We build special vehicles to order for fire and rescue services, mostly one customer at a time. Crews need a battery-powered, remote-controlled firefighting robot with a water cannon, fed by a towed hose, for fires where people cannot safely stand.

1. Build about 50 a year. It is a middle-priced product: buy standard components where they will do.
2. Ready to drive, without hose, it stays within 2.4 m long, 1.65 m wide and 1.9 m high, and under 1,100 kg unladen.
3. It carries 500 kg on its deck, also up a 15 degree slope, reaches 8 km/h, clears 200 mm and turns round in a 3 m lane.
4. One charge gives two hours of work. Recharging takes at most 5 hours.
5. It drags 80 m of charged 75 mm hose over level ground, coupled by hand with Storz B to DIN 14303. A snagged hose must not tip it. The waterway takes 15 bar.
6. With 7 bar at the inlet it delivers 1,000 L/min and throws 40 m. The operator sets jet or fog, aims from 20 degrees below level to 30 above, and can point in any direction.
7. Towing points front and rear take 6.9 kN. The rear one accepts a drawbar eye up to 45 mm thick, on a 25 mm pin about 500 mm above ground.
8. With a flat battery it can be freed for towing without tools.
9. The operator works out of sight. Lost signal or a stop button halts everything.
10. Enclosure to IP65.
11. Drives and main fuse can be inspected without lifting gear. Parts that wear on the ground come from dealers' stock.
12. We have machining, sheet metal, welding, painting and assembly shops. Regular suppliers cover castings, forgings, gears, extrusions, mouldings, rubber, heat treatment, plating and electronics.

# The design

## What slope, hose and lane ask for

I assume 900 kg empty and 1,400 kg laden.

- **Slope:** 1,400 × 9.81 × sin 15° = 3.55 kN, plus rolling drag.
- **Hose:** about 5 kg/m filled, so 80 m × 5 × 9.81 × 0.7 friction = 2.75 kN.
- **Jet:** at most 21.4 L/s at 37.4 m/s pushes back with 0.80 kN. I rate the nozzle for 0.85 kN.

| Choice | Taken | Alternative | Why it loses |
|---|---|---|---|
| Steering | four fixed wheels, skid-steered | steered front axle | on this 870 mm wheelbase, 35° of lock sweeps the nose through a 4.7 m circle; the lane is 3 m |
| Ground contact | tyres | rubber tracks | less scrub, but belts are special parts and there are many rollers to seal |
| Drives | one motor a side, chains to both wheels | one motor a wheel | a wheel whose partner hangs free needs the whole side's torque, so four full-size drives |
| Sideways aim | turn the robot | panning monitor | a second water swivel, seal and actuator |
| Body | welded plate tub | tube frame with covers | every cover seam needs sealing to IP65 |

## One drive for two wheels

Each side has a 3 kW brushless motor, a 32:1 planetary reducer and 14:27 chain sprockets. Rated torque is 18 × 32 × 27/14 × 0.85 = 944 Nm a side, and the peak is 1,784 Nm. On 375 mm tyres, both sides pull 5.0 kN continuously. Top speed is 4,300/61.7 = 70 rpm, or 9.8 km/h.

Skid turning at 0.7 friction needs 0.7 × 8.83 kN × 435/1,212 × 0.375 m = 832 Nm a side when empty. Laden it needs 1,294 Nm, which is a short overload.

If one wheel takes the whole peak, its chain pulls 1,784/0.1094 = 16.3 kN against the 60 kN minimum strength of 16B chain. The weakest axle section is the 43.6 mm relief beside the spline, on the two wheels with long chains. There 116 MPa of bending and 110 MPa of torsion combine to 223 MPa, so the axle is toughened 42CrMo4. Notch and fatigue are still to be worked out.

There are no idlers. Each bearing housing slides 16 mm, pushed by a jack screw outside the hull.

The tyres are 225/75 R16. The wheel disc sits 509 mm from the centreline. A car rim of +40 offset would put the tyre wall at 509 − 40 − 112 = 357 mm, inside the 390 mm hull side. The rims are therefore made to order at −97.

Two 16 Nm spring-applied brakes give 2 × 16 × 61.7/0.375 = 5.3 kN, enough to hold the laden robot on 21°. Twist-lock handles at the rear release them through Bowden cables. A switch on each brake prevents driving while its handle is out.

## A snagged hose must not lift the nose

The hose leaves its saddle about 937 mm up. With the centre of mass an estimated 539 mm ahead of the rear axle, a level pull lifts the nose at 8.83 × 539/937 = 5.1 kN. A snag close behind also pulls down: at 45° it takes only 8.83 × 539/(937 + 394) = 3.6 kN of thrust. An inductive switch senses the coupled hose, and the controller then limits the net pull of both sides to 3.5 kN and speed to 1 m/s. A gyro stops the drives at 20° of pitch. The centre of mass must yet be measured and a snag at 1 m/s worked out, and the saddle lowered if the nose can lift.

## A monitor whose jet crosses its tilt axis

Water enters the barrel along the tilt axis and the jet's line crosses that axis, so jet reaction adds no tilting moment. Weight and swivel friction need an estimated 40 Nm at 7 bar, still to be tested. A 1,500 N self-locking actuator gives 1,500 × 0.159 = 238 Nm at the lowest aim, where its arm is shortest. Travel from −24° to +36° uses 243 of its 250 mm stroke.

The baffle leaves a 3.5 mm ring gap, 572 mm² at its inner edge. At 37.4 m/s that passes 21.4 L/s without losses, or 19.3 L/s with a coefficient of 0.9. That is 1,155 L/min, and it stays above 1,000 until the waterway loses 7 × (1 − (1,000/1,155)²) = 1.75 bar. A 3.2 mm gap would allow only 0.6 bar. A sleeve moves 25 mm, back for fog and forward for a jet, by a small actuator or by hand. The monitor stands 220 mm right of the middle, which keeps raised fog off the camera mast.

The mast's long stay runs aft and left, for on the right it would stand in the fog at any aim below level. A push of 100 N sideways at the mast's head puts about 0.3 kN on this stay, and bends the 6 mm brow that carries its foot with about 50 MPa. At 20° below level, a marker rod of 236 mm would reach 57 mm into the fog, and a front tow eye 131 mm high 31 mm. The rod is therefore 100 mm long and the eye 77 mm high, and the fog's edge passes both by 15 mm.

## Pieces at fifty robots a year

Fifty sets do not repay moulds or press tools. Most pieces are laser-cut profiles.

| Family | Material | Process and what it asks |
|---|---|---|
| Hull plates, lids, stand base | S355, mostly 4 to 15 mm | laser, few folds, welded; exposed edges broken 0.4 mm |
| Fenders, battery tray | S235, 4 mm | laser and brake; 5 mm inside radii |
| Mast | S235 tube | bent, with its leads inside |
| Bearing housings | ductile iron | sand-cast round a core, turned all over |
| Axles | 42CrMo4 | turned with the wheel flange, hobbed, seats ground |
| Cone spacers, seal sleeves, end washers | C45 | turned; spacers ground to each hub |
| Waterway, barrel, nozzle | 304 | pipe, elbows and turned parts; swivel bored after welding |
| Swivel bush, half rings | phosphor bronze | turned; laser |
| Pattern sleeve | 6061-T6 | turned, milled, hard anodised |
| Electronics shelf, board cover | 5052-H32 | laser; cover folded |
| Gaskets | EPDM foam | cut from sheet |

Bought parts include the drives, chains, bearings, seals, battery, controllers, actuators, couplings, radio and three cameras.

## Power right, signals left

The 51.2 V, 200 Ah battery stands in the front bay, the drives in the middle and the electronics shelf at the rear. The battery's power leads run along the right chain wall and most signal leads along the left. The walls stand between leads and chains. Four differently coded couplers carry the monitor's leads through the front lid.

The stop button and the watchdog relay cut the supply to controller enables, contactor, brakes and both actuators.

## Building and opening it

1. Weld, tap and paint the hull.
2. Bolt in the finished hub cartridges.
3. Lower in the drives and screw them through plugged holes in the side plates. Fit and tension the chains.
4. Bolt on the mast, then fit the battery and the bench-built shelf.
5. Close the lids, add wheels, monitor, cameras and aerials, then leak-test the hull.

A 12 kg lid opens over the chains and drives, with the main fuse facing it. Changing the battery means hoisting the front lid with the monitor on it, about 74 kg.

## Check against the brief

| Need | Verdict |
|---|---|
| 50 a year, middle price | processes suit the volume; still to be costed |
| Work where people cannot safely stand | missed: no cooling spray yet, and close radiant heat is unrated |
| Size | met: 2.12 × 1.47 × 1.72 m, within 2.4 × 1.65 × 1.9 |
| Mass | to be weighed: estimate 900 kg, summed pieces about 955 kg |
| 500 kg, 15° | met by calculation when driving straight, without hose: 3.55 kN (3.69 at 955 kg) plus rolling drag against 5.0; turning on the spot there is missed: it needs about 1,900 Nm on one side, above the peak, so the gearing must be lower unless the buyer can do without |
| 8 km/h; 200 mm; 3 m lane | speed met: 9.8 km/h; clearance to be measured laden: 224 mm under the drain plugs, which leaves 24 mm for tyre squash, and flush plugs would add 8; lane met: about 2.42 m |
| Two hours | met at an average 2.5 kW (5 of 10.2 kWh); missed at a continuous 6 kW, 1.7 h, which would take over 12 kWh, so the buyer must name the duty |
| Recharge | met with a separate 50 A charger: 200 Ah in 4 h |
| 80 m of hose, no tipping | to be tested: 2.75 kN plus rolling drag against the 3.5 kN limit; also the path from coupling through keel and stand, rated 4.5 kN |
| Storz B | met: bought to DIN 14303 |
| 15 bar | to be tested; pipe hoop stress 1.5 × 70/6 = 18 MPa |
| 1,000 L/min, 40 m | to be tested: about 1,155 L/min before pipe losses, which may take 1.75 bar before it falls under 1,000; throw estimated at 45 m |
| Jet or fog, aim | tilt met: −24° to +36° for −20° to +30°; jet and fog to be tested: at 20° below level the fog's drawn edge clears marker rod and front tow eye by 15 mm, and both must be shorter if it spreads wider; sideways by turning the robot, to be tested with a charged hose |
| Towing, 6.9 kN | 25 mm pin, 55 mm jaw gap and 502 mm height met; strength to be tested |
| Tool-free release | met, but towing must stay below 16 km/h, where the motors would put 80 V on the controllers; motor and reducer suppliers must confirm the 7,000 rpm this means |
| Remote view and stop | cameras and stop circuit fitted; signal loss to be tested; the jet runs on, so the buyer must say whether it has to stop too, which needs a valve |
| IP65 | to be tested |
| Inspection without hoist | met: 12 kg lid |
| Dealer-stock wear parts | tyres met; rims missed, made to order; a +40 stock rim needs an axle 40 + 97 = 137 mm longer, so would the buyer take spare rims with each robot? |

Trade-offs I accept:

- Sideways aim is coarse, because the whole robot turns.
- With a hose on, the 3.5 kN limit rules out 15° with full payload.
- Motor peak puts up to 34 × 32 = 1,088 Nm on a reducer rated 1,000 Nm. This stays open until the supplier accepts it for short bursts; otherwise the controllers must cap the motors at 31 Nm.
- There is no suspension.
- The clamped housing bolts must hold the peak chain pull. If they slip, the jack lug bends the 6 mm side plate, so their grip must be worked out and tested before release, and the lug needs a doubler under it if they fall short.

Open points, not yet in the model that follows:

- No water spray protects the robot itself, and its tyres are rubber. Close radiant heat is unrated, so the need to work where people cannot safely stand is missed. A spray fed from the waterway has to cool hull and tyres, and a heat test has to show how near the robot may stand; the spray's water comes on top of the nozzle's 1,000 L/min.
- The cooling spray holds up the robot's release.
- So do the rims until the buyer answers, for a no changes the axles.

design.py (build123d, millimetres) builds the pieces and their assembly, and ends with product, the parts list, where each made piece names the folder of its shop programs. Its other words: bodies: what moves as one, the first standing still; joins: how the copies of a body hold; joints: a tree, each at 0 in the pose drawn; loops: pins that close a linkage; couples: gears, screws, belts and cables; rolls: how it runs on the floor; cables: drawn only; order: each copy with the way it comes from, and how far; show: about six seconds of the product at work; along: threaded on before the wire is fixed; carries: the load of its use; yearly: how many are made in a year; spec: the ratings, loads, sizes and flows of such a product; drives: what moves each axis; tools: tool points with their payload. Part 1 of 5:

FILE: design.py
"""Skid-steered fire robot with a tilting water monitor. X forward, Y left, Z up; origin on the floor between the axles."""

from collections import namedtuple
from functools import cache
from math import acos, asin, atan2, ceil, cos, degrees, hypot, pi, radians, sin, sqrt, tan

from build123d import *


# ---------------------------------------------------------------- stock and holes
SHEET, PLATE, THICK, HEAVY = 4, 6, 8, 15
SHEET_BEND, PLATE_BEND = 5, 14
CLEAR = {3: 3.4, 4: 4.5, 5: 5.5, 6: 6.6, 8: 9, 10: 11, 12: 13.5, 16: 17.5}
PITCH = {3: 0.5, 4: 0.7, 5: 0.8, 6: 1, 8: 1.25, 10: 1.5, 12: 1.75, 16: 2}
FINE_PITCH = 1.5
LEAD = 0.5  # chamfer on every turned edge
EDGE_BREAK = 0.4  # ground on the cut edges of the outer plates, which hands, straps and the hose meet
COVE_R = 3  # in the corners of a loaded shaft's reliefs
CORD, CORD_GROOVE, FACE_GROOVE_DEPTH = 3, 4, 2.3  # O-rings and their grooves

# ---------------------------------------------------------------- hull
HULL_Y = 390
INNER_Y = HULL_Y - PLATE
BELLY_Z, DECK_Z = 232, 834
FLOOR_Z, DECK_UNDER = BELLY_Z + PLATE, DECK_Z - THICK
TIP_X, TIP_Z, NOSE_ANGLE, CHIN_ANGLE = 1140, 388, 51, 30
REAR_X = -815
HEEL_X, HEEL_ANGLE, HEEL_TOP = -700, 50, 440
HEEL_Z = BELLY_Z + (HEEL_X - REAR_X) * tan(radians(HEEL_ANGLE))
NOSE_SIN, NOSE_COS = sin(radians(NOSE_ANGLE)), cos(radians(NOSE_ANGLE))
BEAK_X, BEAK_Z = TIP_X - PLATE * NOSE_SIN, TIP_Z - PLATE * NOSE_COS
CHIN_X = BEAK_X - (BEAK_Z - BELLY_Z) / tan(radians(CHIN_ANGLE))
DECK_FRONT = BEAK_X - (DECK_Z - BEAK_Z) * NOSE_COS / NOSE_SIN
DRAINS, DRAIN_D = [(-600, 0), (0, 0), (790, 0)], 16
TEST_PORT_AT, TEST_PORT_D, TEST_PORT_PITCH = (230, 782), 10, 1  # in the right side, for the hull's leak test

# Nose pieces are laid out across the robot and up the slope from the tip.
GLACIS = [(398, 0), (540, 112), (540, 200), (490, 480), (490, 584)]
EAR_SLOT, EAR_SLOT_AT = (72, 42), (458, 120)
STRAP_SLOT, STRAP_SLOT_AT = (56, 10), (480, 206)
BROW = [(500, 485), (735, 559), (735, 620)]
BROW_SLOT, BROW_SLOT_AT = (30, 16), (702, 591)
BROW_BOLTS = [(y, 513) for y in (-430, 0, 430)]
EYE_AT, EYE_ANGLE = 12, 58
TOW_EYE, TOW_EYE_TIP = [(135, 0), (112, 40), (0, 80)], 55  # it and the marker rod stay 15 below the fog at the lowest aim asked for, 20 degrees
TOW_HOLE, TOW_HOLE_TIP = [(82, 0), (72, 16), (0, 40)], 45
KNEE_Y, KNEE_LEG, KNEE_SNIP, BEAK_ANGLE = (84, 132), 200, 5, NOSE_ANGLE + CHIN_ANGLE
MARKER_D, MARKER_LENGTH, MARKER_AT = 18, 100, (-310, 238)

RAIL_Y, RAIL_Z, RAIL_KNEE = 710, 980, 882
RAIL_FOOT, RAIL_TOP = (-677, 697), (-462, 555)
RAIL_PITCH, RAIL_SLOT_X, RAIL_SLOT_Z = 147, 517, 942
RAIL_SLOTS = [(76, 28), (52, 16)] * 3 + [(76, 28)]
RAIL_HOLE_D, RAIL_HOLE_Z = 10, 965
RAIL_END_HOLES = [(-450, 944), (-602, 893)]
LASH_SLOT, LASH_Z, LASH_X = (22, 13), 893, (500, 283, -6, -295, -535)
FENDER_Z, FENDER_FRONT, FENDER_TAIL_Y, FENDER_RELIEF = DECK_Z - SHEET, 768, 500, 16
RIB_X, RIB_PITCH = -22, 274
GUSSET = [(0, 0), (295, 0), (295, -8), (110, -14), (45, -30), (12, -78), (0, -78)]
GUSSET_HOLE_D, GUSSET_HOLE_AT = 18, (22, -25)
RIB = [(0, 0), (305, 0), (305, -10), (95, -85), (22, -230), (0, -230)]
RIB_HOLE, RIB_HOLE_AT = (60, 44), (55, -50)

REAR_PLATE = [(HULL_Y, 380), (HULL_Y, 640), (FENDER_TAIL_Y, 745), (FENDER_TAIL_Y, DECK_Z)]
WING_SLOT, WING_SLOT_AT = (56, 12), (482, 776)
ISOLATOR_AT, CHARGE_AT, PANEL_HOLE, PANEL_SCREW = (-270, 740), (-150, 760), 54, 40
STOP_AT, STOP_D = (280, 760), 22
BREATHER_AT, BREATHER_D = (330, 680), 12
REAR_CAMERA_AT, REAR_GLAND_AT, GLAND_D = (150, 735), (150, 690), 16
RELEASE_Y, RELEASE_Z, RELEASE_DEPTH, RELEASE_ROD, RELEASE_STROKE = 300, 635, 70, (8, 45), 30
HITCH, HITCH_PIN_AT, HITCH_PIN_D, HITCH_Z = [(90, 0), (40, 115)], 72, 25, (460, 530)

# Aft edge, fore edge and half width. The service hatch lies in the front lid, behind the monitor: over the chains, and by the main fuse and the couplers.
HATCHES, HATCH_CORNER = {"front": (-245, 706, 345), "rear": (-770, -335, 345), "service": (-205, 60, 305)}, 25
LID_LAP, LID_ROW, LID_SCREW_PITCH = 40, 21, 240
GASKET_T, GASKET_SQUEEZE, LIMITER_D, SEAL_WASHER_T = 6, 2, 16, 1
LID_GAP = GASKET_T - GASKET_SQUEEZE
LID_Z = DECK_Z + LID_GAP
LID_SEATS = {"front": DECK_Z, "rear": DECK_Z, "service": LID_Z + PLATE}
LID_HANDLE_D, LID_HANDLE, LID_HANDLE_BEND, LID_HANDLE_Y = 16, (140, 63), 24, {"service": 150, "rear": 310}
LIFTING_EYE_W, LIFTING_EYE_R, LIFTING_EYE_HOLE, LIFTING_EYE_Y, LIFTING_EYES = 70, 16, 14, 330, [(230, 0), (692, 90)]  # along each side of the front lid, and their turn
BULKHEAD_X, BULKHEAD_WINDOW = 286, (50, 340, 600, 790)
CHAIN_WALL_Y, CHAIN_WALL_TOP, CHAIN_NOTCH = 228, 560, (236, 348, 540)  # the chains' pins pass the reducer's bolts by 8, and the notch by 12
# The leads that run through the drive bay are tied to the chain walls' inner faces, with the wall between them and the chains
BUNDLE_T, BUNDLE_H, BUNDLE_DROP, BUNDLE_RUN, BUNDLE_RISE = 12, 36, 4, 32, 60  # it runs straight past its ties, and rises at this angle
HARNESS_TIE_PITCH, TIE_HOLE_D, TIE_HOLE_DROP = 170, 8, BUNDLE_H + 2 * BUNDLE_DROP + 3
TIE_PAD_T, TIE_PAD = 5, (40, 20)  # under each tie, it holds the leads off the steel and its edges
HARNESS_TIE_X = {"front": HARNESS_TIE_PITCH, "middle": 0, "rear": -HARNESS_TIE_PITCH}
WINDOW_CORNER, HUB_POST_W, HUB_POST_X = 40, 40, 98
BILGE_AT = (-90, 290)
FAN, FAN_AT, FAN_BORE, FAN_HOLES = (120, 25), (45, 390), 116, (52.5, 52.5)

# ---------------------------------------------------------------- wheels and hubs
# Stations of the running gear are distances outward from the middle of the hull.
TYRE_R, WHEELBASE = 375, 870
AXLE_X, AXLE_Z = WHEELBASE / 2, TYRE_R
WHEEL_Y, TREAD_PITCHES = 606, 36
TYRE = [(203, 82), (222, 85), (255, 106), (298, 112), (334, 102), (353, 76), (360, 0)]
TYRE_ROOM = [(203, 68), (226, 72), (258, 94), (298, 100), (328, 91), (342, 68), (347, 0)]
SHOULDER_LUG = [(350, 46), (374, 46), (370, 82), (356, 101), (328, 110), (314, 105), (333, 80)]
CENTRE_LUG = [(350, 4), (375, 4), (374, 38), (350, 38)]
TYRE_RIB = [(228, 84), (238, 90), (236, 97), (230, 94)]
RIM_OUT = [(220, -95), (220, -85), (203, -82), (203, -58), (182, -44), (182, 34), (203, 58), (203, 82), (220, 85), (220, 95)]
RIM_IN = [(214, 95), (214, 89), (198, 86), (198, 60), (177, 36), (177, -46), (198, -60), (198, -86), (214, -89), (214, -95)]
RIM_WINDOWS, RIM_WINDOW, RIM_WINDOW_R = 6, (40, 66), 151
RIM_BEAD_R, RIM_BEAD = 100, (12, 2)
WHEEL_TURN, RIM_WINDOW_TURN = {"short": -3, "long": 131}, 16
STUDS, STUD_CIRCLE, CENTRE_BORE, DISC_T = 5, 114.3, 67.1, 6
RIM_OFFSET = -97  # the deep dish: the wheel maker welds the disc in to order, for a car's rim would put the tyre in the hull
DISC_Y = WHEEL_Y + RIM_OFFSET
STUD_SEAT_D, STUD_LENGTH, RIM_HOLE_D, NUT_FLATS, NUT_CONE = 14, 42, 15, 21, 60

# Each bearing housing slides away from its drive to tension the chain: 14 of travel takes up a half link
TAKE_UP = (-2, 14)
SLIDE, SLIDE_MIDDLE = TAKE_UP[1] - TAKE_UP[0], sum(TAKE_UP) / 2
DOUBLER_D, SPIGOT_D, DOUBLER_RING_D, HUB_CIRCLE, HUB_BOLT_ANGLES = 244, 136, 147, 200, (50, 90, 130)
JACK_LUG, JACK_LUG_X, JACK_LENGTH = [(32, 0), (16, 42)], -139, 50
# Tapered roller bearings to ISO 355. The inner one is the smaller, so that the outer cone passes its seat freely
Bearing = namedtuple("Bearing", "number bore d width cup cone")
INNER, OUTER, CONE_CORNER = Bearing(30211, 55, 100, 22.75, 18, 21), Bearing(30212, 60, 110, 23.75, 19, 22), 2
CONE_Y = (355, 462)  # the outer faces of the two cones
SEAL_D, SEAL_OUT, SEAL_T, SEAL_DEPTH = 75, 115, 10, 11
HOUSING_Y, HOUSING_LENGTH, HOUSING_D, HOUSING_FLANGE_D, NIPPLE_Z = 341, 135, 132, 236, 89
CUP_SHOULDER, HOUSING_STEP_Z = 10, 60
FLANGE_Z = HULL_Y + HEAVY - HOUSING_Y
CUP_Z = (CONE_Y[0] + INNER.width - HOUSING_Y, CONE_Y[1] - OUTER.width - HOUSING_Y)
CUP_SEATS, CONE_SEATS, HOUSING_WAISTS = zip(*[(b.d - 0.03, b.bore + 0.02, b.d - CUP_SHOULDER) for b in (INNER, OUTER)])  # N7, m5
SEAL_SEAT, SPIGOT_FIT = SEAL_OUT - 0.03, SPIGOT_D - 0.4  # N7
HOUSING_OUT = [(HOUSING_D, 0), (HOUSING_D, FLANGE_Z - HEAVY), (SPIGOT_FIT, FLANGE_Z - HEAVY), (SPIGOT_FIT, FLANGE_Z), (HOUSING_FLANGE_D, FLANGE_Z),
               (HOUSING_FLANGE_D, FLANGE_Z + HEAVY), (HOUSING_D, FLANGE_Z + HEAVY), (HOUSING_D, HOUSING_LENGTH)]
HOUSING_BORE = [(SEAL_SEAT, 0), (SEAL_SEAT, SEAL_DEPTH), (CUP_SEATS[0], SEAL_DEPTH), (CUP_SEATS[0], CUP_Z[0]), (HOUSING_WAISTS[0], CUP_Z[0]),
                (HOUSING_WAISTS[0], HOUSING_STEP_Z), (HOUSING_WAISTS[1], HOUSING_STEP_Z), (HOUSING_WAISTS[1], CUP_Z[1]), (CUP_SEATS[1], CUP_Z[1]),
                (CUP_SEATS[1], HOUSING_LENGTH - SEAL_DEPTH), (SEAL_SEAT, HOUSING_LENGTH - SEAL_DEPTH), (SEAL_SEAT, HOUSING_LENGTH)]
SEAL_SLEEVE_T, LOCKNUT_D, LOCKNUT_T, LOCKNUT_PITCH = 16, 75, 13, 2  # KMK 11; the sleeve keeps it 3 off the seal
SEAL_SLEEVE_OUT, SEAL_SLEEVE_BORE = ([(d, 0), (d, SEAL_SLEEVE_T)] for d in (SEAL_D, INNER.bore + 0.08))
CONE_SPACER_D, CONE_SPACER_LENGTH = 68, CONE_Y[1] - OUTER.cone - CONE_Y[0] - INNER.cone
CONE_SPACER_OUT, CONE_SPACER_BORE = ([(d, 0), (d, CONE_SPACER_LENGTH)] for d in (CONE_SPACER_D, OUTER.bore + 0.2))

SPLINE_SIZE, SPLINE_TEETH, SPLINE_MODULE, SPLINE_ANGLE, SPLINE_PLAY = 50, 18, 2.5, 20, 0.06  # JIS D 2001, flank fit, class b, on axles and reducers
SPLINE = f"involute spline JIS D 2001 {SPLINE_SIZE} x {SPLINE_TEETH} x {SPLINE_MODULE}, {SPLINE_ANGLE} degrees, flank fit"
SPLINE_SHIFT = (SPLINE_SIZE / SPLINE_MODULE - SPLINE_TEETH - 0.4) / 2
SPLINE_D, SPLINE_ROOT, SPLINE_BORE = (SPLINE_SIZE - modules * SPLINE_MODULE for modules in (0.2, 2.4, 2))  # the shaft's tip and root, the hub's tip
SPROCKET_Y, SPROCKET_LENGTH, AXLE_FLANGE_D, AXLE_FLANGE_T, AXLE_FILLET = 258, 66, 145, 14, 6
PILOT_LENGTH, PILOT_RECESS = 18, (52, 14)
AXLE_Y = SPROCKET_Y + 1
AXLE_SHOULDER, AXLE_COLLAR, AXLE_FACE = SPROCKET_LENGTH - 1, CONE_Y[1] - AXLE_Y, DISC_Y - AXLE_Y
AXLE_BACK, AXLE_LENGTH = AXLE_FACE - AXLE_FLANGE_T, AXLE_FACE + PILOT_LENGTH
HOB_RELIEF, AXLE_THREAD_RELIEF, GRINDING_RELIEF = (SPLINE_ROOT - 0.4, AXLE_SHOULDER - 21, AXLE_SHOULDER), (52, 80, 88), (54, 119, 129)
AXLE_WAIST = (OUTER.bore - 0.2, GRINDING_RELIEF[2], 176)
AXLE_OUT = [(SPLINE_D, 0), (SPLINE_D, AXLE_SHOULDER), (INNER.bore, AXLE_SHOULDER), (INNER.bore, AXLE_THREAD_RELIEF[1] + 2), (CONE_SEATS[0], AXLE_THREAD_RELIEF[2] - 2),
            (CONE_SEATS[0], AXLE_WAIST[1]), AXLE_WAIST[:2], AXLE_WAIST[::2], (CONE_SEATS[1], AXLE_WAIST[2] + 1), (CONE_SEATS[1], AXLE_COLLAR),
            (SEAL_D, AXLE_COLLAR), (SEAL_D, AXLE_BACK), (AXLE_FLANGE_D, AXLE_BACK), (AXLE_FLANGE_D, AXLE_FACE), (CENTRE_BORE - 0.2, AXLE_FACE), (CENTRE_BORE - 0.2, AXLE_LENGTH)]
AXLE_BORE = [(PILOT_RECESS[0], AXLE_LENGTH - PILOT_RECESS[1]), (PILOT_RECESS[0], AXLE_LENGTH)]
AXLE_FILLETS = [(CONE_SEATS[1], AXLE_COLLAR, CONE_CORNER), (SEAL_D, AXLE_BACK, AXLE_FILLET)]
END_SCREW, END_THREAD, END_DRILL = 16, 32, 42
WASHER_D, WASHER_T, HUB_WASHER = 68, 6, (17, 50, 3)
WASHER_OUT, WASHER_BORE = [(WASHER_D, 0), (WASHER_D, WASHER_T)], [(CLEAR[END_SCREW], 0), (CLEAR[END_SCREW], WASHER_T)]

# ---------------------------------------------------------------- drives
DRIVE_X, REDUCER_RATIO, DRIVE_TEETH, WHEEL_TEETH = 115, 32, 14, 27
MOTOR_RATED, MOTOR_PEAK, MOTOR_TOP_RPM = 18, 34, 4300
MOTOR_EMF = 11  # volts, peak between phases, at 1000 rpm: 47 at top speed, under the battery's own, so the contactor may open at any speed
BRAKE_TORQUE = 16  # 5.3 kN at the tyres: it holds the laden robot on 21 degrees, and lifts no wheel in a full stop on 15
CHAIN_PITCH, ROLLER_D, CHAIN_INSIDE, LINK_H, CHAIN_PIN, TOOTH_W = 25.4, 15.9, 17, 21, (8.3, 36.1), 16  # ISO 606 16B-1
CHAINS = {"short": (AXLE_X - DRIVE_X, 46), "long": (AXLE_X + DRIVE_X, 64)}  # centres, links
CHAIN_Y = {"short": SPROCKET_Y + SPROCKET_LENGTH - TOOTH_W / 2, "long": SPROCKET_Y + TOOTH_W / 2}
REDUCER_Y, REDUCER_LENGTH, REDUCER_D, REDUCER_SPIGOT, REDUCER_CIRCLE, REDUCER_SHAFT = CHAIN_WALL_Y - THICK, 170, 170, 80, 165, 64
REDUCER_BOLT_ANGLES, ACCESS_D = (30, 150), 24  # between the chains' runs, each in line with a plugged hole in the side plate
MOTOR_LENGTH, MOTOR_D, MOTOR_SHAFT, MOTOR_CIRCLE, MOTOR_SPIGOT, BRAKE_LENGTH, BRAKE_D, BRAKE_DISC_D = 190, 160, 24, 200, (130, 3.5), 55, 130, 100
MOTOR_Y = REDUCER_Y - REDUCER_LENGTH
MOTOR_BOX_TOP, MOTOR_BOX_Z = 125, -100
MOTOR_KEY, MOTOR_KEY_X, MOTOR_KEY_Z = (40, 8, 7), 8, 26  # DIN 6885 A 8 x 7
BRAKE_ARM, BRAKE_ARM_W, BRAKE_ARM_Z, BRAKE_PIVOT_D, BOWDEN_D, BOWDEN_STOP_X = 110, 24, -59, 14, 7, -50
RELEASE_SWITCH, RELEASE_SWITCH_AT, SWITCH_PLUNGER_D = (16, 28, 10), (22, 42), 4

# ---------------------------------------------------------------- battery and electrics
BATTERY, BATTERY_X, BATTERY_PAD_T, BATTERY_ROD_LENGTH = (360, 350, 385), 498, 10, 435
BATTERY_PLAY, BATTERY_PAD_INSET = 0.5, 10  # the play of the largest case to each rod, and to each side of the tray
BATTERY_RODS, BEARER_W = (BATTERY[0] / 2 + BATTERY_PLAY + 10 / 2, 145), 50
TRAY_LENGTH, TRAY_Y, TRAY_H = 404, BATTERY[1] / 2 + BATTERY_PLAY + SHEET, 150  # the front sprockets' bolts draw out beside it
FUSE_AT, FUSE_HOLES = (0, 696), (58, 0)  # upright on the front bulkhead, facing the service hatch
BEARER_LENGTH = 2 * (BATTERY_X - BULKHEAD_X - SHEET)
TRAY_Z = FLOOR_Z + HEAVY
BATTERY_Z = TRAY_Z + SHEET + BATTERY_PAD_T
BATTERY_TOP = BATTERY_Z + BATTERY[2]
SHELF, SHELF_T, SHELF_X, SHELF_Z, SHELF_SCREW, SHELF_BEARER_W = (420, 660), 10, -550, 560, (150, 310), 40
SHELF_TOP = SHELF_Z + SHELF_T
UNIT_FOOT, STUD_H, PANEL_DEPTH, STOP_DEPTH = 6, 14, 56, 40
# Bought units on the shelf: places, and half the spacing of their M6 holes.
CONTROLLER_AT, CONTROLLER_HOLES = [(-442, -100), (-442, 100)], (85, 53)
CONTACTOR_AT, CONTACTOR_HOLES = (-684, -110), (42, 0)
STUD_BLOCK_AT, STUD_BLOCK_HOLES = (-600, -210), (48, 0)
CONVERTER_AT, CONVERTER_HOLES = (-670, 10), (66, 28)
TAP_FUSE_AT, TAP_FUSE_HOLES = (-586, -70), (32, 0)
RADIO_AT, RADIO_HOLES = (-432, 235), (58, 34)
# Foot, case and terminals of each.
CONTROLLER = (190, 130), (150, 120, 50), {"+": (-55, -25), "-": (-55, 25), "U": (55, -35), "V": (55, 0), "W": (55, 35), "hall": (20, 0), "can in": (-15, 40), "can out": (-15, -40)}
FUSE = (132, 40), (98, 36, 24), {"in": (-30, 0), "out": (30, 0)}
TAP_FUSE = (80, 30), (46, 26, 18), {"in": (-13, 0), "out": (13, 0)}
CONTACTOR = (100, 80), (68, 76, 62), {"in": (-18, -22), "tap": (-18, 22), "right": (18, -22), "left": (18, 0), "coil": (18, 24)}
STUD_BLOCK = (112, 32), (80, 30, 16), {"battery": (28, 0), "right": (9, 0), "left": (-9, 0), "tap": (-28, 0)}
CONVERTER = (150, 80), (114, 76, 34), {"+": (-30, -22), "-": (0, -22), "out": (-34, 22)}
RADIO = (132, 90), (100, 86, 26), {"board": (-36, 26), "rear": (-36, -26), "aim": (0, -26), "mast": (0, 26), "aerial 1": (36, -26), "aerial 2": (36, 26)}
BATTERY_POSTS = {"+": (-140, -100), "-": (-90, -60), "charge": (-40, -100), "can": (-140, 70)}
BOARD, BOARD_CORNER, BOARD_T, BOARD_AT, BOARD_HOLES, STANDOFF_H = (150, 100), 3, 1.6, (-650, 220), (70, 45), 10
BOARD_PLUGS = {"supply": (-54, -1), "contactor": (-34, -1), "right brake": (-14, -1), "left brake": (6, -1), "drives": (26, -1), "hose": (43, -1), "bilge": (55, -1),
               "stop": (-54, 1), "right release": (-42, 1), "tilt": (-30, 1), "left release": (-18, 1), "pattern": (-6, 1), "rear fan": (6, 1), "battery": (20, 1),
               "front fan": (33, 1), "radio": (48, 1)}  # along the board, and on which edge
COVER, COVER_T, COVER_FOOT, COVER_HOLES, COVER_PORT = (176, 140, 48), 2, 20, (99, 45), (130, 26)

# ---------------------------------------------------------------- mast
MAST_AT, MAST_X = (312, 407), 1017
STAY_TOPS = {"long": (1400, -1), "short": (1360, 1)}  # height on the mast, and the side of its lug that the stay is on, looking out from the mast: 1 is left
MAST_TOP = 1530
MAST_D, MAST_WALL, MAST_BEND, MAST_INSET = 42, 4, 63, 40  # precision tube, EN 10305
MAST_Z = TIP_Z + MAST_AT[1] * NOSE_SIN + PLATE * NOSE_COS
MAST_ROOT = TIP_X - MAST_AT[1] * NOSE_COS + PLATE * NOSE_SIN
MAST_HOLE_D, MAST_HOLE_DROP, GLAND_BOSS, AERIAL_LEAD_Y = 22, 110, (15, 9), 2.6  # the boss's length, and how far it stands out
SOCKET_D, SOCKET_WALL, SOCKET_BORE, SOCKET_LENGTH = 48.3, 3.2, 42.4, 45
MAST_FOOT, MAST_BOLTS, MAST_FOOT_SLOT, MAST_SLOT = (110, 130), (40, 50), (60, 43), (66, 46)
MAST_SLOT_Y = 1.5 * PLATE * NOSE_COS / NOSE_SIN
MAST_RING_D = 80
MAST_HEAD, AERIAL_AT, AERIAL_H = [(40, 48), (-55, 92), (-105, 92)], (-82, 70), 180
STAY_D = 20
STAY_WALL, STAY_THREAD, STAY_DRILL = 6, 28, 34
STAY_FEET = {"long": (600, 575), "short": (345, 595)}  # both on the mast's side of the robot, out of the fog
LUG_W, LUG_H, ROD_END_W, ROD_END_D, ROD_END_NECK, ROD_END_LENGTH = 30, 22, 14, 28, 26, 48  # ISO 12240-4, M10
CAMERA, CAMERA_SCREW, CAMERA_PLATE, CAMERA_HOLE = (64, 70, 46), 28, (90, 80), 16  # the lead's plug passes the hole

# ---------------------------------------------------------------- monitor
MONITOR_Y = -220  # right of the middle, as the mast is left of it: the fog passes the mast and its stays
PIPE_D, PIPE_WALL, ELBOW_R = 76.1, 3, 63  # DN65, EN 10253-4 type 2D
POT_X, POT_Z, POT_D, POT_H, POT_FLAT = 485, 1020, 114, 88, 42
PORT_Z, PIPE_SLOPE, PIPE_LENGTH = 49, 5, 388
POT_BORE_D, POT_FLOOR, PORT_D = 62, 14, 60
POT_OUT, POT_BORE = [(POT_D, 0), (POT_D, POT_H)], [(POT_BORE_D, POT_FLOOR), (POT_BORE_D, POT_H)]
NIPPLE_LENGTH, LOOP_Y = 34, ELBOW_R * sqrt(2)
PIVOT_X, PIVOT_Z = POT_X + NIPPLE_LENGTH + ELBOW_R, POT_Z + POT_H + ELBOW_R
TILT, TILT_RANGE = 13, (-24, 36)  # the rod's travel allows no more lift
BAND_D, BAND_WALL, BAND_BORE_D, BAND_LENGTH, BAND_AT = 88.9, 7.62, 76.5, 76, -278
BAND_OUT, BAND_BORE = ([(d, -BAND_LENGTH / 2), (d, BAND_LENGTH / 2)] for d in (BAND_D, BAND_BORE_D))
POST_W, POST_WALL, POST_CORNER, POST_ENDS, POST_CAP = 60, 3, 6, (34, 140), 68
POST_DRAIN, POST_DRAIN_D = (-20, 40), 5
POST_LUG_W, REAR_PIN, PIN_BOSS, PIN_HOLE = 36, (12, 40), 14, 10.3
KEEL, KEEL_BOLT = [(-38, 0), (-38, -62), (10, -62), (72, -20), (72, 0)], (-14, -44)
ARM_ANGLE, ARM_BOLT = 80, (264, 1050)
ARM = [(POT_D / 2, 8), (120, 24), (240, 24), (250, 10), (284, 10), (284, 32), (262, 54), (130, 54), (POT_D / 2, 76)]  # from the pot's foot
TIE_AT, TIE_W, TIE_T, LEAD_D = 180, 5, 1.3, 6  # holds both actuators' leads behind the left arm
LEG_W, LEG_WALL, LEG_CORNER, LEG_LEAN, LEG_HEAD = 25, 2.5, 4, 5, 18
STAND_Z = LID_Z + PLATE
STAND_TOP = STAND_Z + THICK
# Places on the stand are taken from the middle of its rear edge.
STAND_X, STAND, STAND_WINDOW = 110, [(0, 75), (270, 90), (380, 310), (550, 310)], [(320, 40), (480, 60)]
STAND_BOLTS = [(x, s * 50) for x in (50, 250) for s in (1, -1)] + [(360, -105), (510, -105), (510, 275)]
SPANNER_WAY_D = 36  # over the lid bolt that the stand covers
REAR_LEG_FOOT = (-35, 240)  # aft and ahead of its bolt
CAMERA_POST_AT, CAMERA_POST_TOP = (494, 205), 1140
CAMERA_SET_BACK, POST_VENT_D = 28, 8
LID_PLUGS, LID_PLUG_LENGTH = {name: (150, 50 + 40 * i) for i, name in enumerate(("hose", "camera", "tilt", "pattern"))}, 44  # in the front lid

# The swivel is laid out along the tilt axis, to the right; the nozzle along the jet, from the tilt axis.
SWIVEL_D, SWIVEL_LENGTH, SWIVEL_CIRCLE, SWIVEL_SCREWS = 112, 38, 100, (45, 118)
SWIVEL_Z = LOOP_Y - SWIVEL_LENGTH
JOURNAL_D, BUSH_D, BUSH_LENGTH, HALF_RING_D, HALF_RING_GAP = 80, 86, 21, 72.6, 2
LAND_D, LAND_Z, LAND_LEAD, THROAT_D = 74, 33, (77, 2.5), 68  # the seal is smaller than the bush, and passes it untouched
SWIVEL_OUT = [(SWIVEL_D, 0), (SWIVEL_D, SWIVEL_LENGTH)]
SWIVEL_BORE = [(BUSH_D, 0), (BUSH_D, BUSH_LENGTH), (LAND_LEAD[0], BUSH_LENGTH), (LAND_D + 0.2, BUSH_LENGTH + LAND_LEAD[1]), (LAND_D + 0.2, LAND_Z),
               (THROAT_D, LAND_Z), (THROAT_D, SWIVEL_LENGTH)]
BUSH_OUT, BUSH_BORE = [(BUSH_D + 0.08, 0), (BUSH_D + 0.08, BUSH_LENGTH)], [(JOURNAL_D + 2, 0), (JOURNAL_D, 2.5), (JOURNAL_D, BUSH_LENGTH)]
LOCK_ANGLE, LOCK_Z, LOCK_LENGTH, LOCK_KNOB_D = 137, 11, 46, 26
LOCK_PIN_D, LOCK_STROKE, LOCK_HOLE_D, LOCK_HOLE_DEPTH = 8, 6, 8.3, 5.5
LOCK_THREAD, LOCK_NOSE, LOCK_BODY = 16, (13, 3), 24
BARREL_D, BARREL_END = 100, -42
BARREL_BORE_D, BARREL_FLOOR = 60, -32
BARREL_FACE, SPIGOT_END = SWIVEL_Z - THICK - 0.15, SWIVEL_Z + LAND_Z - 1
JOURNAL_FIT = JOURNAL_D - 0.2
JOURNAL_END = SWIVEL_Z + BUSH_LENGTH - 1
BARREL_OUT = [(BARREL_D, BARREL_END), (BARREL_D, BARREL_FACE), (JOURNAL_FIT, BARREL_FACE), (JOURNAL_FIT, JOURNAL_END), (LAND_D - 0.2, JOURNAL_END), (LAND_D - 0.2, SPIGOT_END)]
BARREL_BORE = [(BARREL_BORE_D, BARREL_FLOOR), (BARREL_BORE_D, SPIGOT_END)]
RING_GROOVE, SWIVEL_GROOVE = (72, BARREL_FACE, SWIVEL_Z + 0.15), (69.4, SWIVEL_Z + 25, SWIVEL_Z + 25 + CORD_GROOVE)
NOZZLE_SEAT_D, NOZZLE_ROOT, NOZZLE_PORT_D, NOZZLE_LIP, SLIDE_D, SPIDER_D = 70, 35, 54, 152, 76, 60
SPIDER_END = NOZZLE_ROOT + HEAVY
NOZZLE_D = SLIDE_D - 0.5  # the sleeve runs on two PTFE rings, and touches no steel
NOZZLE_OUT = [(NOZZLE_SEAT_D - 0.1, NOZZLE_ROOT), (NOZZLE_SEAT_D - 0.1, 58), (NOZZLE_D, 58), (NOZZLE_D, NOZZLE_LIP)]
NOZZLE_BORE = [(SPIDER_D, NOZZLE_ROOT), (SPIDER_D, SPIDER_END), (NOZZLE_PORT_D, SPIDER_END), (NOZZLE_PORT_D, NOZZLE_LIP - 3), (NOZZLE_PORT_D + 6, NOZZLE_LIP)]
NOZZLE_GROOVE, GUIDE_GROOVES, GUIDE_W = (70.7, 136, 136 + CORD_GROOVE), [(73, 89, 95), (73, 142, 148)], 5.6
SPIDER_HUB, SPIDER_ARM, STEM_THREAD = 26, 8, 12
BAFFLE_OUT = [(STEM_THREAD, 33), (STEM_THREAD, SPIDER_END), (18, SPIDER_END), (18, NOZZLE_LIP - 16), (64, NOZZLE_LIP + 7), (64, NOZZLE_LIP + 13.5)]  # 3.5 mm off the lip
BAFFLE_RELIEF, BAFFLE_SPANNER, SPANNER_HOLE_D, SPANNER_HOLE_DEPTH = (9.6, SPIDER_END - 3, SPIDER_END), 16, 5, 4
SLEEVE_D, SLEEVE_ENDS, SLEEVE_TRAVEL = 106, (62, 178), 25
BELL_Z, BELL_R, BELL_ANGLE, FOG_TEETH_D = 162, 42, 35, 92  # the bore curves out to the fog's half angle, and the teeth stand at its rim
BELL_END = BELL_Z + (FOG_TEETH_D - SLIDE_D) / 2 / tan(radians(BELL_ANGLE))
SLEEVE_OUT = [(SLEEVE_D, SLEEVE_ENDS[0]), (SLEEVE_D, 158), (112, 168), (112, SLEEVE_ENDS[1])]
SLEEVE_BORE = [(SLIDE_D + 2, SLEEVE_ENDS[0]), (SLIDE_D, SLEEVE_ENDS[0] + 3), (SLIDE_D, BELL_Z), (FOG_TEETH_D, BELL_END), (FOG_TEETH_D, SLEEVE_ENDS[1])]
SLEEVE_FILLETS = [(SLIDE_D, BELL_Z, BELL_R)]
SLEEVE_GROOVE, SLEEVE_SPOT, SLEEVE_SPOT_D = (102, 70, 74), 52, 20
SLEEVE_FLAT_W = 40  # the unscrewed rod eye slides on this flat
FOG_TEETH, FOG_SLOT_W, FOG_SLOT_R, FOG_SLOT_DEPTH = 18, 10, (40, 47), 5
HANDLE_Z, HANDLE_ANGLE, HANDLE_LENGTH, KNOB_D, GRIP_ANGLE, GRIP_LENGTH = 103, 30, 60, 40, 42, 22
DOG_D, DOG_LENGTH, DOG_SLOT_W, DOG_SLOT_DEPTH = 7, 5, 7.2, 4  # ISO 4028 M10; its slot guides the sleeve and keeps it on
DOG_SPARE = 2.5  # at each end of the slot, so that the actuator's limit switches open first
DOG_SLOT = SLEEVE_TRAVEL + 2 * DOG_SPARE
PATTERN_PINS, PATTERN_EYE, SPACER_LENGTH, PATTERN_THREAD, PATTERN_DRILL, PATTERN_MOTOR = (-38, 92), 14, 13, 16, 21, 35
PATTERN_ROD, PATTERN_ROD_EYE, PATTERN_NECK = (16, 100), 7.5, 24
PATTERN_OFFSET = SPACER_LENGTH + PATTERN_EYE / 2 - BARREL_END
PATTERN_BOSS = 2 * (PATTERN_OFFSET - SLEEVE_SPOT)
SPACER_OUT, SPACER_BORE = [(16, 0), (16, SPACER_LENGTH)], [(8.5, 0), (8.5, SPACER_LENGTH)]
LEVER_ANGLE, LEVER_W, LEVER_LENGTH, LEVER_BOLTS = 55, 27, 326, (250, 285)
LEVER_HEEL = 88  # where its back edge leaves for the barrel
CHEEK, FRONT_PIN = (232, 332, 23), (301, 75)
PIN_D, PIN_GRIP, PIN_SPARE = 10, HEAVY + 2 * SHEET, 3  # the thickest plates of EN 10029 class A, painted, take 2.4 of the spare
PIN_SHIM, PIN_SHIMS = (PIN_D, 16, 1.2), 2  # they fill what the plates leave of it: two as drawn, one or none on thick plate
PIN_GROOVE = (8, PIN_GRIP + PIN_SPARE, PIN_GRIP + PIN_SPARE + 1.1)
PIN_OUT = [(16, -3), (16, 0), (PIN_D - 0.05, 0), (PIN_D - 0.05, PIN_GROOVE[1] + 4.5)]
ACTUATOR_CASE = [(20, 22), (108, 22), (108, 17), (146, 17), (146, -32), (100, -32), (100, -78), (85, -78), (38, -36), (20, -10)]
ACTUATOR_TUBE, ACTUATOR_ROD_D, ACTUATOR_ROD_LENGTH, ACTUATOR_EYE = (146, 400), 24, 335, 14
ACTUATOR_BARREL_D, ACTUATOR_CHANNEL = 32, (28, 20, 5)  # the tube, and the channel for the limit switches under it: depth, width, corner
ACTUATOR_MOTOR = (152, -56, 46)  # its end, its offset from the rod, its diameter

COUPLING_D, CLAW_SPAN, COUPLING_HALF, COUPLING_BORE, TAIL_LENGTH = 126, 89, 40, 66, 110  # Storz B, DIN 14303
# The hose switch stands wholly aft of the fixed half, and looks at the left claw of the hose's half. Places are along the feed pipe and to its left
HOSE_SWITCH, HOSE_SWITCH_GAP, HOSE_SWITCH_HOLES = (26, 40, 12), 2, (7, 0)
HOSE_SWITCH_AT = (-PIPE_LENGTH - COUPLING_HALF - HOSE_SWITCH[0] / 2 - 1, COUPLING_D / 2 + HOSE_SWITCH_GAP + HOSE_SWITCH[1] / 2)
SWITCH_LUG = [(-335, PIPE_D / 2), (-335, 60), (-375, 106), (-459, 106), (-459, 70), (-375, 70), (-375, PIPE_D / 2)]
HOSE_D, HOSE_WALL, HOSE_BEND = 80, 3, 700
HOSE_RING_AT, HOSE_RING_W = 192, 8
HOSE_RUNS = [(370, PIPE_SLOPE, 0), (450, 7.5, 245), (265, 9.5, 0), (780, 16, 0)]  # length, droop, and way to the left
SADDLE_D, SADDLE_R, SADDLE_HORN, SADDLE_CHAMFER = 30, 60, 45, 2  # on the middle of the hull, so that the hose pulls straight
HOSE_BRACKET, HOSE_BRACKET_DROP = [(45, 700), (82, 835)], 25


# ================================================================ drawing helpers
def frame(origin, x=(1, 0, 0), z=(0, 0, 1)):
    return Plane(origin, x_dir=x, z_dir=z).location


def facing(origin, z):
    return Plane(origin, z_dir=z).location


def polar(radius, angle):
    return radius * cos(radians(angle)), radius * sin(radians(angle))


def bolt_circle(diameter, count, start=0):
    return [polar(diameter / 2, start + 360 * i / count) for i in range(count)]


def mirrored_bolts(diameter, angles):
    """Places on a bolt circle, at these angles to each side of X."""
    return [polar(diameter / 2, side * angle) for side in (1, -1) for angle in angles]


def corners(half, centre=(0, 0)):
    """The two or four holes of a rectangular pattern."""
    return sorted({(centre[0] + i * half[0], centre[1] + j * half[1]) for i in (-1, 1) for j in (-1, 1)})


def both_sides(half):
    """A whole outline from its half at positive x."""
    return half + [(-x, y) for x, y in reversed(half) if x]


def both_flanks(half):
    """A whole outline from its half at positive y."""
    return half + [(x, -y) for x, y in reversed(half) if y]


def broken_edges(outside, bore=None):
    """Outside and bore of a turned piece as (diameter, z), with a lead-in chamfer on each square outer corner."""
    ends = bore or [(0, outside[0][1]), (0, outside[-1][1])]
    loop = [Vector(d / 2, z) for d, z in outside + ends[::-1]]
    result = []
    for i, corner in enumerate(loop):
        before, after = (corner - loop[i - 1]).normalized(), (loop[(i + 1) % len(loop)] - corner).normalized()
        square = corner.X > 0 and before.cross(after).Z > 0.99
        result.append([(round(2 * p.X, 3), round(p.Y, 3)) for p in ((corner - before * LEAD, corner + after * LEAD) if square else (corner,))])
    return sum(result[:len(outside)], []), sum(result[len(outside):], [])[::-1]


def half_section(outside, bore=None, grooves=(), coves=(), fillets=()):
    """The half section of a turned piece. A bore that starts above the lower end is blind; a groove or cove is (diameter, from, to), a fillet (diameter, z, radius)."""
    blind = bore and bore[0][1] > outside[0][1]
    outer, inner = broken_edges(outside, [(0, outside[0][1]), (0, bore[0][1])] + bore if blind else bore)
    with BuildSketch() as section:
        Polygon(*[(d / 2, z) for d, z in outer + inner[::-1]], align=None)
        for d, z, radius in fillets:
            fillet(section.vertices().sort_by_distance((d / 2, z))[0], radius)
        for d, start, end in grooves:
            with Locations((d / 2, start)):
                Rectangle(d, end - start, align=Align.MIN, mode=Mode.SUBTRACT)
        for d, start, end in coves:
            with Locations((d / 2, start)):
                RectangleRounded(d, end - start, COVE_R, align=Align.MIN, mode=Mode.SUBTRACT)
    return Plane.XZ * section.sketch


def radial_section(points):
    with BuildSketch() as section:
        Polygon(*points, align=None)
    return Plane.XZ * section.sketch


def folded(path, thickness, radius):
    """The section of a folded sheet that lies to the left of path."""
    path = [Vector(p) for p in path]
    ways = [(b - a).normalized() for a, b in zip(path, path[1:])]
    normals = [Vector(-w.Y, w.X) for w in ways]
    pairs = zip(normals[:1] + normals, normals + normals[-1:])
    other = [p + (a + b) * (thickness / (1 + a.dot(b))) for p, (a, b) in zip(path, pairs)]
    with BuildSketch() as section:
        Polygon(*path, *other[::-1], align=None)
        for i in range(1, len(path) - 1):
            outer, inner = (path[i], other[i]) if ways[i - 1].cross(ways[i]).Z > 0 else (other[i], path[i])
            fillet(section.vertices().sort_by_distance(inner)[0], radius)
            fillet(section.vertices().sort_by_distance(outer)[0], radius + thickness)
    return section.sketch


def bulkhead_window(grow=0):
    inner, outer, sill, head = BULKHEAD_WINDOW
    with BuildSketch() as window:
        RectangleRounded(outer - inner + 2 * grow, head - sill + 2 * grow, WINDOW_CORNER + grow)
    return window.sketch


def box_section(width, wall, corner):
    with BuildSketch() as section:
        RectangleRounded(width, width, corner)
        RectangleRounded(width - 2 * wall, width - 2 * wall, corner - wall, mode=Mode.SUBTRACT)
    return section.sketch


def pipe_section(diameter, wall):
    with BuildSketch() as section:
        Circle(diameter / 2)
        Circle(diameter / 2 - wall, mode=Mode.SUBTRACT)
    return section.sketch


def spline_section(root_d, tip_d, play=0):
    """Involute teeth, with a gap on X."""
    pitch_r, pressure = SPLINE_MODULE * SPLINE_TEETH / 2, radians(SPLINE_ANGLE)
    base_r, involute = pitch_r * cos(pressure), lambda angle: tan(angle) - angle
    thickness = SPLINE_MODULE * (pi / 2 + 2 * SPLINE_SHIFT * tan(pressure)) - play
    half_angle = lambda r: degrees(thickness / (2 * pitch_r) + involute(pressure) - involute(acos(base_r / r)))
    flank = [polar(r, half_angle(r)) for r in (root_d / 2 - 0.2, (root_d + tip_d) / 4, tip_d / 2)]
    with BuildSketch() as tooth:
        with BuildLine():
            Line((flank[0][0], 0), flank[0])
            ThreePointArc(*flank)
            RadiusArc(flank[-1], (tip_d / 2, 0), tip_d / 2)
            mirror(about=Plane.XZ)
        make_face()
    with BuildSketch() as section:
        Circle(root_d / 2)
        with PolarLocations(0, SPLINE_TEETH, 180 / SPLINE_TEETH):
            add(tooth.sketch)
    return section.sketch


def spline_gaps():
    """What the hob takes from a shaft."""
    teeth = spline_section(SPLINE_ROOT, SPLINE_D + 1, SPLINE_PLAY)
    with BuildSketch() as gaps:
        Circle(SPLINE_D / 2 + 1)
        add(teeth, mode=Mode.SUBTRACT)
    return gaps.sketch


def drilled(diameter, depth, thread=0, thread_depth=0):
    """The half section of a blind hole that goes down from z = 0 and ends in a drill's point."""
    mouth = [(thread / 2, 0), (thread / 2, -thread_depth), (diameter / 2, -thread_depth)] if thread else [(diameter / 2, 0)]
    return radial_section([(0, 0), *mouth, (diameter / 2, -depth), (0, -depth - diameter / 2 / tan(radians(59)))])


def cut_edges(plate):
    """The edges of a flat plate's outline and openings, on both faces, but not those of its round holes."""
    return [edge for face in plate.faces().filter_by(Plane.XY) for edge in face.edges() if not edge.is_closed]


STANDING, HANGING = (Align.CENTER, Align.CENTER, Align.MIN), (Align.CENTER, Align.CENTER, Align.MAX)


# ================================================================ frames
NOSE = frame((BEAK_X, 0, BEAK_Z), (0, 1, 0), (NOSE_SIN, 0, NOSE_COS))
REAR = frame((REAR_X - PLATE, 0, 0), (0, 1, 0), (1, 0, 0))
SIDES = [Rot(0, 0, turn) * Pos(0, 0, AXLE_Z) * Plane.XZ.location for turn in (0, 180)]  # right, left: Y up, Z outward
PIPE = Pos(POT_X - POT_FLAT, MONITOR_Y, POT_Z + PORT_Z) * Rot(0, -PIPE_SLOPE, 0)
AXIS = Pos(PIVOT_X, MONITOR_Y, PIVOT_Z) * Plane.XZ.location
BARREL = AXIS * Rot(0, 0, TILT)
NOZZLE = BARREL * Rot(0, 90, 0)  # Z along the jet, X to the left, Y up
LEVER = BARREL * Rot(0, 0, LEVER_ANGLE)
POST_TOP = PIPE * Pos(BAND_AT, 0, POST_ENDS[1] + SHEET) * Rot(90, 0, 0)
PIN_AT = [(POST_TOP * Pos(*REAR_PIN)).position, (LEVER * Pos(*FRONT_PIN)).position]
PIN_SPAN = (PIN_AT[1] - PIN_AT[0]).length
ACTUATOR = frame(PIN_AT[0], PIN_AT[1] - PIN_AT[0], (0, -1, 0))
KEEL_FRAME = PIPE * Pos(BAND_AT, 0, -BAND_D / 2) * Rot(90, 0, 0)
KEEL_BOLT_AT = (KEEL_FRAME * Pos(*KEEL_BOLT)).position
COUPLING = PIPE * Pos(-PIPE_LENGTH, 0, 0) * Rot(0, -90, 0)  # Z runs aft
LEG_HOLE = {"front": (ARM_BOLT[1] - STAND_TOP) / cos(radians(LEG_LEAN)), "rear": KEEL_BOLT_AT.Z - STAND_TOP}


def on_stand(x, y):
    return STAND_X + x, MONITOR_Y + y


def hose_corners():
    points = [(COUPLING * Pos(0, 0, 2 * COUPLING_HALF)).position]
    for length, droop, aside in HOSE_RUNS:
        aft, down = polar(length, droop)
        points.append(points[-1] + (-aft, aside, -down))
    return points


def hose_path():
    with BuildLine() as path:
        FilletPolyline(*hose_corners(), radius=HOSE_BEND)
    return path.wire()


SADDLE_X = REAR_X - PLATE - HEAVY / 2
HOSE_SEAT_Z = min(hose_path().positions([i / 1000 for i in range(1000)]), key=lambda p: abs(p.X - SADDLE_X)).Z
SADDLE_Z = round(HOSE_SEAT_Z + SADDLE_R - (HOSE_D + SADDLE_D) / 2 / cos(radians(HOSE_RUNS[2][1])), 1)
HUB_BOLT_AT, REDUCER_BOLT_AT = mirrored_bolts(HUB_CIRCLE, HUB_BOLT_ANGLES), mirrored_bolts(REDUCER_CIRCLE, REDUCER_BOLT_ANGLES)
HUB_BOLTS = len(HUB_BOLT_AT)
RELEASES_AT = [(RELEASE_Y, RELEASE_Z), (-RELEASE_Y, RELEASE_Z)]  # each behind its brake: the right drive's is on the left
FAN_SCREWS = corners(FAN_HOLES, FAN_AT)
JACK_Y = HEAVY * 1.5

WINDOWS = corners((sum(BULKHEAD_WINDOW[:2]) / 2, 0), (0, sum(BULKHEAD_WINDOW[2:]) / 2))


def lid_screws(hatch):
    """The screws round a hatch, evenly spaced, none under the hose."""
    aft, fore, y = (edge + way * LID_ROW for edge, way in zip(HATCHES[hatch], (-1, 1, 1)))
    gaps = ceil((fore - aft) / LID_SCREW_PITCH)
    return [(aft + (fore - aft) * i / gaps, s * y) for i in range(gaps + 1) for s in (-1, 1)] + [(x, s * y / 3) for x in (aft, fore) for s in (-1, 1)]


def hatch_middle(hatch):
    return sum(HATCHES[hatch][:2]) / 2


def hatch_outline(hatch, lap=0, corner=HATCH_CORNER):
    aft, fore, y = HATCHES[hatch]
    with BuildSketch() as outline, Locations((hatch_middle(hatch), 0)):
        RectangleRounded(fore - aft + 2 * lap, 2 * (y + lap), corner)
    return outline.sketch


def pitch_radius(teeth):
    return CHAIN_PITCH / 2 / sin(pi / teeth)


def access_holes(drive_x):
    return corners(REDUCER_BOLT_AT[0], (drive_x, AXLE_Z))


@cache
def chain_rollers(chain):
    """From behind the drive sprocket at the origin, under and round the wheel sprocket on X, and back."""
    centres, links = CHAINS[chain]
    small, large = pitch_radius(DRIVE_TEETH), pitch_radius(WHEEL_TEETH)
    leave = 270 - degrees(asin((large - small) / centres))
    on_drive = lambda pitches: Vector(polar(small, 180 + 360 * pitches / DRIVE_TEETH))
    on_wheel = lambda pitches: Vector(polar(large, 360 * (pitches - links / 2) / WHEEL_TEETH)) + (centres, 0)
    start, end = (leave - 180) / 360 * DRIVE_TEETH, links / 2 - (360 - leave) / 360 * WHEEL_TEETH
    on_run = lambda pitches: on_drive(start) + (on_wheel(end) - on_drive(start)) * ((pitches - start) / (end - start))
    lower = [(on_drive if i <= start else on_run if i < end else on_wheel)(i) for i in range(links // 2 + 1)]
    return lower + [Vector(p.X, -p.Y) for p in lower[-2:0:-1]]


def stay_layout(stay):
    """A stay's two eye centres, and the frames of its lugs at the bolts: Y away from the root, Z along the bolt."""
    foot = (NOSE * Pos(*STAY_FEET[stay], 2 * PLATE + LUG_H)).position
    height, side = STAY_TOPS[stay]
    mast, aside = Vector(MAST_X, MAST_AT[0], height), (PLATE + ROD_END_W) / 2
    bearing = atan2(foot.Y - mast.Y, foot.X - mast.X) - side * asin(aside / hypot(foot.X - mast.X, foot.Y - mast.Y))
    out, across = Vector(cos(bearing), sin(bearing)), Vector(-sin(bearing), cos(bearing)) * side
    top = mast + out * (MAST_D / 2 + LUG_H) + across * aside
    normal = Vector(NOSE_SIN, 0, NOSE_COS)
    bolt = (top - foot).cross(normal).normalized()
    bolt *= 1 if bolt.dot(across) > 0 else -1
    return foot, top, frame(foot - bolt * aside, normal.cross(bolt), bolt), frame(top - across * aside, out.cross(across), across)


def stay_length(stay):
    foot, top = stay_layout(stay)[:2]
    return (top - foot).length - 2 * ROD_END_NECK


SHELF_UNIT_SCREWS = [p for at, half in [*((at, CONTROLLER_HOLES) for at in CONTROLLER_AT), (CONTACTOR_AT, CONTACTOR_HOLES),
                                        (STUD_BLOCK_AT, STUD_BLOCK_HOLES), (TAP_FUSE_AT, TAP_FUSE_HOLES), (CONVERTER_AT, CONVERTER_HOLES), (RADIO_AT, RADIO_HOLES)]
                     for p in corners(half, at)]
COVER_SCREWS, BOARD_SCREWS = corners(COVER_HOLES, BOARD_AT), corners(BOARD_HOLES, BOARD_AT)
PANEL_SCREWS = corners((0, PANEL_SCREW), ISOLATOR_AT) + corners((0, PANEL_SCREW), CHARGE_AT)
FUSE_SCREWS, HOSE_SWITCH_SCREWS = corners(FUSE_HOLES[::-1], FUSE_AT), corners(HOSE_SWITCH_HOLES, HOSE_SWITCH_AT)


# ================================================================ hull
def belly_blank():
    """Heel, floor and chin, folded from one plate."""
    chin = hypot(BEAK_X - CHIN_X, BEAK_Z - BELLY_Z) - 1
    reach, rise = polar(chin, CHIN_ANGLE)
    path = [(REAR_X, HEEL_TOP - BELLY_Z), (REAR_X, HEEL_Z - BELLY_Z), (HEEL_X, 0), (CHIN_X, 0), (CHIN_X + reach, rise)]
    with BuildPart() as belly:
        extrude(Plane.XZ * folded(path, PLATE, PLATE_BEND), INNER_Y, both=True)
        with Locations(*DRAINS):
            Hole(DRAIN_D / 2)
    return belly.part


def chin_lip(blank):
    """The foremost edge, under the nose's tip."""
    return blank.edges().filter_by(Axis.Y).sort_by(Axis.X)[-1:]


def make_belly():
    blank = belly_blank()
    with BuildPart() as belly:
        add(blank)
        chamfer(chin_lip(belly.part), EDGE_BREAK)
    return belly.part


def lower_edges(plate):
    """Of a side plate, on both faces: its rear end, heel, belly line and chin. Deck and glacis cover the rest."""
    outline = [edge for face in plate.faces().filter_by(Plane.XY) for edge in face.outer_wire().edges()]
    return [edge for edge in outline if edge.center().Y < BEAK_Z or edge.center().X < HEEL_X]


def side_plate(drive_x):
    shoulder = DECK_FRONT + THICK * NOSE_COS / NOSE_SIN
    with BuildPart() as plate:
        with BuildSketch():
            Polygon((REAR_X, DECK_UNDER), (REAR_X, HEEL_Z), (HEEL_X, BELLY_Z), (CHIN_X, BELLY_Z), (BEAK_X, BEAK_Z), (shoulder, DECK_UNDER), align=None)
            with Locations(*corners((AXLE_X + SLIDE_MIDDLE, 0), (0, AXLE_Z))):
                SlotCenterToCenter(SLIDE, SPIGOT_D + 2, mode=Mode.SUBTRACT)
        extrude(amount=PLATE)
        chamfer(lower_edges(plate.part), EDGE_BREAK)
        with Locations(*access_holes(drive_x)):
            Hole(ACCESS_D / 2)
    return plate.part


def make_side_plate():
    blank = side_plate(DRIVE_X)
    with BuildPart() as plate:
        add(blank)
        with Locations(TEST_PORT_AT):
            Hole(TEST_PORT_D / 2)
    return plate.part


def make_left_side_plate():
    return side_plate(-DRIVE_X)


def make_glacis():
    """The sloping nose plate; its ears carry the lifting slots."""
    with BuildPart() as glacis:
        with BuildSketch() as outline:
            Polygon(*both_sides(GLACIS), align=None)
            fillet(outline.vertices().filter_by_position(Axis.Y, 1, GLACIS[2][1]), 50)
            with Locations(*corners((EAR_SLOT_AT[0], 0), (0, EAR_SLOT_AT[1]))):
                SlotOverall(*EAR_SLOT, rotation=90, mode=Mode.SUBTRACT)
            with Locations(*corners((STRAP_SLOT_AT[0], 0), (0, STRAP_SLOT_AT[1]))):
                SlotOverall(*STRAP_SLOT, mode=Mode.SUBTRACT)
            with Locations((MAST_AT[0], MAST_AT[1] + MAST_SLOT_Y)):
                SlotOverall(*MAST_SLOT, rotation=90, mode=Mode.SUBTRACT)
        extrude(amount=PLATE)
        chamfer(cut_edges(glacis.part), EDGE_BREAK)
        with Locations(*BROW_BOLTS):
            Hole(CLEAR[10] / 2)
        with Locations(*corners(MAST_BOLTS, MAST_AT)):
            Hole(CLEAR[8] / 2)
    return glacis.part


def make_brow():
    """The wide plate that shields the fronts of the fenders."""
    with BuildPart() as brow:
        with BuildSketch() as outline:
            Polygon(*both_sides(BROW), align=None)
            fillet(outline.vertices(), 10)
            with Locations(*corners((BROW_SLOT_AT[0], 0), (0, BROW_SLOT_AT[1]))):
                SlotOverall(*BROW_SLOT, rotation=90, mode=Mode.SUBTRACT)
        extrude(amount=PLATE)
        chamfer(cut_edges(brow.part), EDGE_BREAK)
        with Locations(*BROW_BOLTS):
            Hole(CLEAR[10] / 2)
    return brow.part


def make_rear_plate():
    with BuildPart() as plate:
        with BuildSketch():
            Polygon(*both_sides(REAR_PLATE), align=None)
            with Locations(*corners((WING_SLOT_AT[0], 0), (0, WING_SLOT_AT[1]))):
                SlotOverall(*WING_SLOT, rotation=90, mode=Mode.SUBTRACT)
        extrude(amount=PLATE)
        chamfer(cut_edges(plate.part), EDGE_BREAK)
        for places, diameter in [([ISOLATOR_AT, CHARGE_AT], PANEL_HOLE), (PANEL_SCREWS, 6), ([STOP_AT], STOP_D + 0.4),
                                 ([BREATHER_AT], BREATHER_D), ([REAR_GLAND_AT, *RELEASES_AT], GLAND_D)]:
            with Locations(*places):
                Hole(diameter / 2)
    return plate.part


def make_deck():
    hatches = [hatch_outline("front"), hatch_outline("rear")]
    with BuildPart() as deck:
        with BuildSketch():
            with Locations((REAR_X, 0)):
                Rectangle(DECK_FRONT - REAR_X, 2 * HULL_Y, align=(Align.MIN, Align.CENTER))
            add(hatches, mode=Mode.SUBTRACT)
        extrude(amount=THICK)
        with Locations(*lid_screws("front"), *lid_screws("rear")):
            Hole(8 / 2)
    return deck.part


def fender_blank():
    """The deck's overhang, folded up into the slotted rail."""
    width, top, knee = RAIL_Y - HULL_Y, RAIL_Z - FENDER_Z, RAIL_KNEE - FENDER_Z
    (aft, fore), wing = RAIL_FOOT, width - FENDER_RELIEF
    with BuildPart() as fender:
        extrude(Plane.YZ.offset(aft) * folded([(0, 0), (width, 0), (width, top)], SHEET, SHEET_BEND), fore - aft)
        with BuildSketch():
            Polygon((REAR_X, 0), (FENDER_FRONT, 0), (FENDER_FRONT, wing), (aft, wing), (REAR_X, FENDER_TAIL_Y - HULL_Y), align=None)
        extrude(amount=SHEET)
        with BuildSketch(Plane.XZ.offset(-width)):
            for foot, crest in zip(RAIL_FOOT, RAIL_TOP):
                Polygon((foot, knee), (crest, top), (foot, top), align=None)
            for i, slot in enumerate(RAIL_SLOTS):
                with Locations((RAIL_SLOT_X - i * RAIL_PITCH, RAIL_SLOT_Z - FENDER_Z)):
                    SlotOverall(*slot)
            between = [(RAIL_SLOT_X - (i + 0.5) * RAIL_PITCH, RAIL_HOLE_Z) for i in range(len(RAIL_SLOTS) - 1)]
            with Locations(*[(x, z - FENDER_Z) for x, z in between + RAIL_END_HOLES]):
                Circle(RAIL_HOLE_D / 2)
            with Locations(*[(x, LASH_Z - FENDER_Z) for x in LASH_X]):
                SlotOverall(*LASH_SLOT)
        extrude(amount=SHEET, mode=Mode.SUBTRACT)
    return fender.part


def fender_flats(blank):
    """Both faces of the overhang, and both of the rail."""
    return blank.faces().sort_by(SortBy.AREA)[-4:]
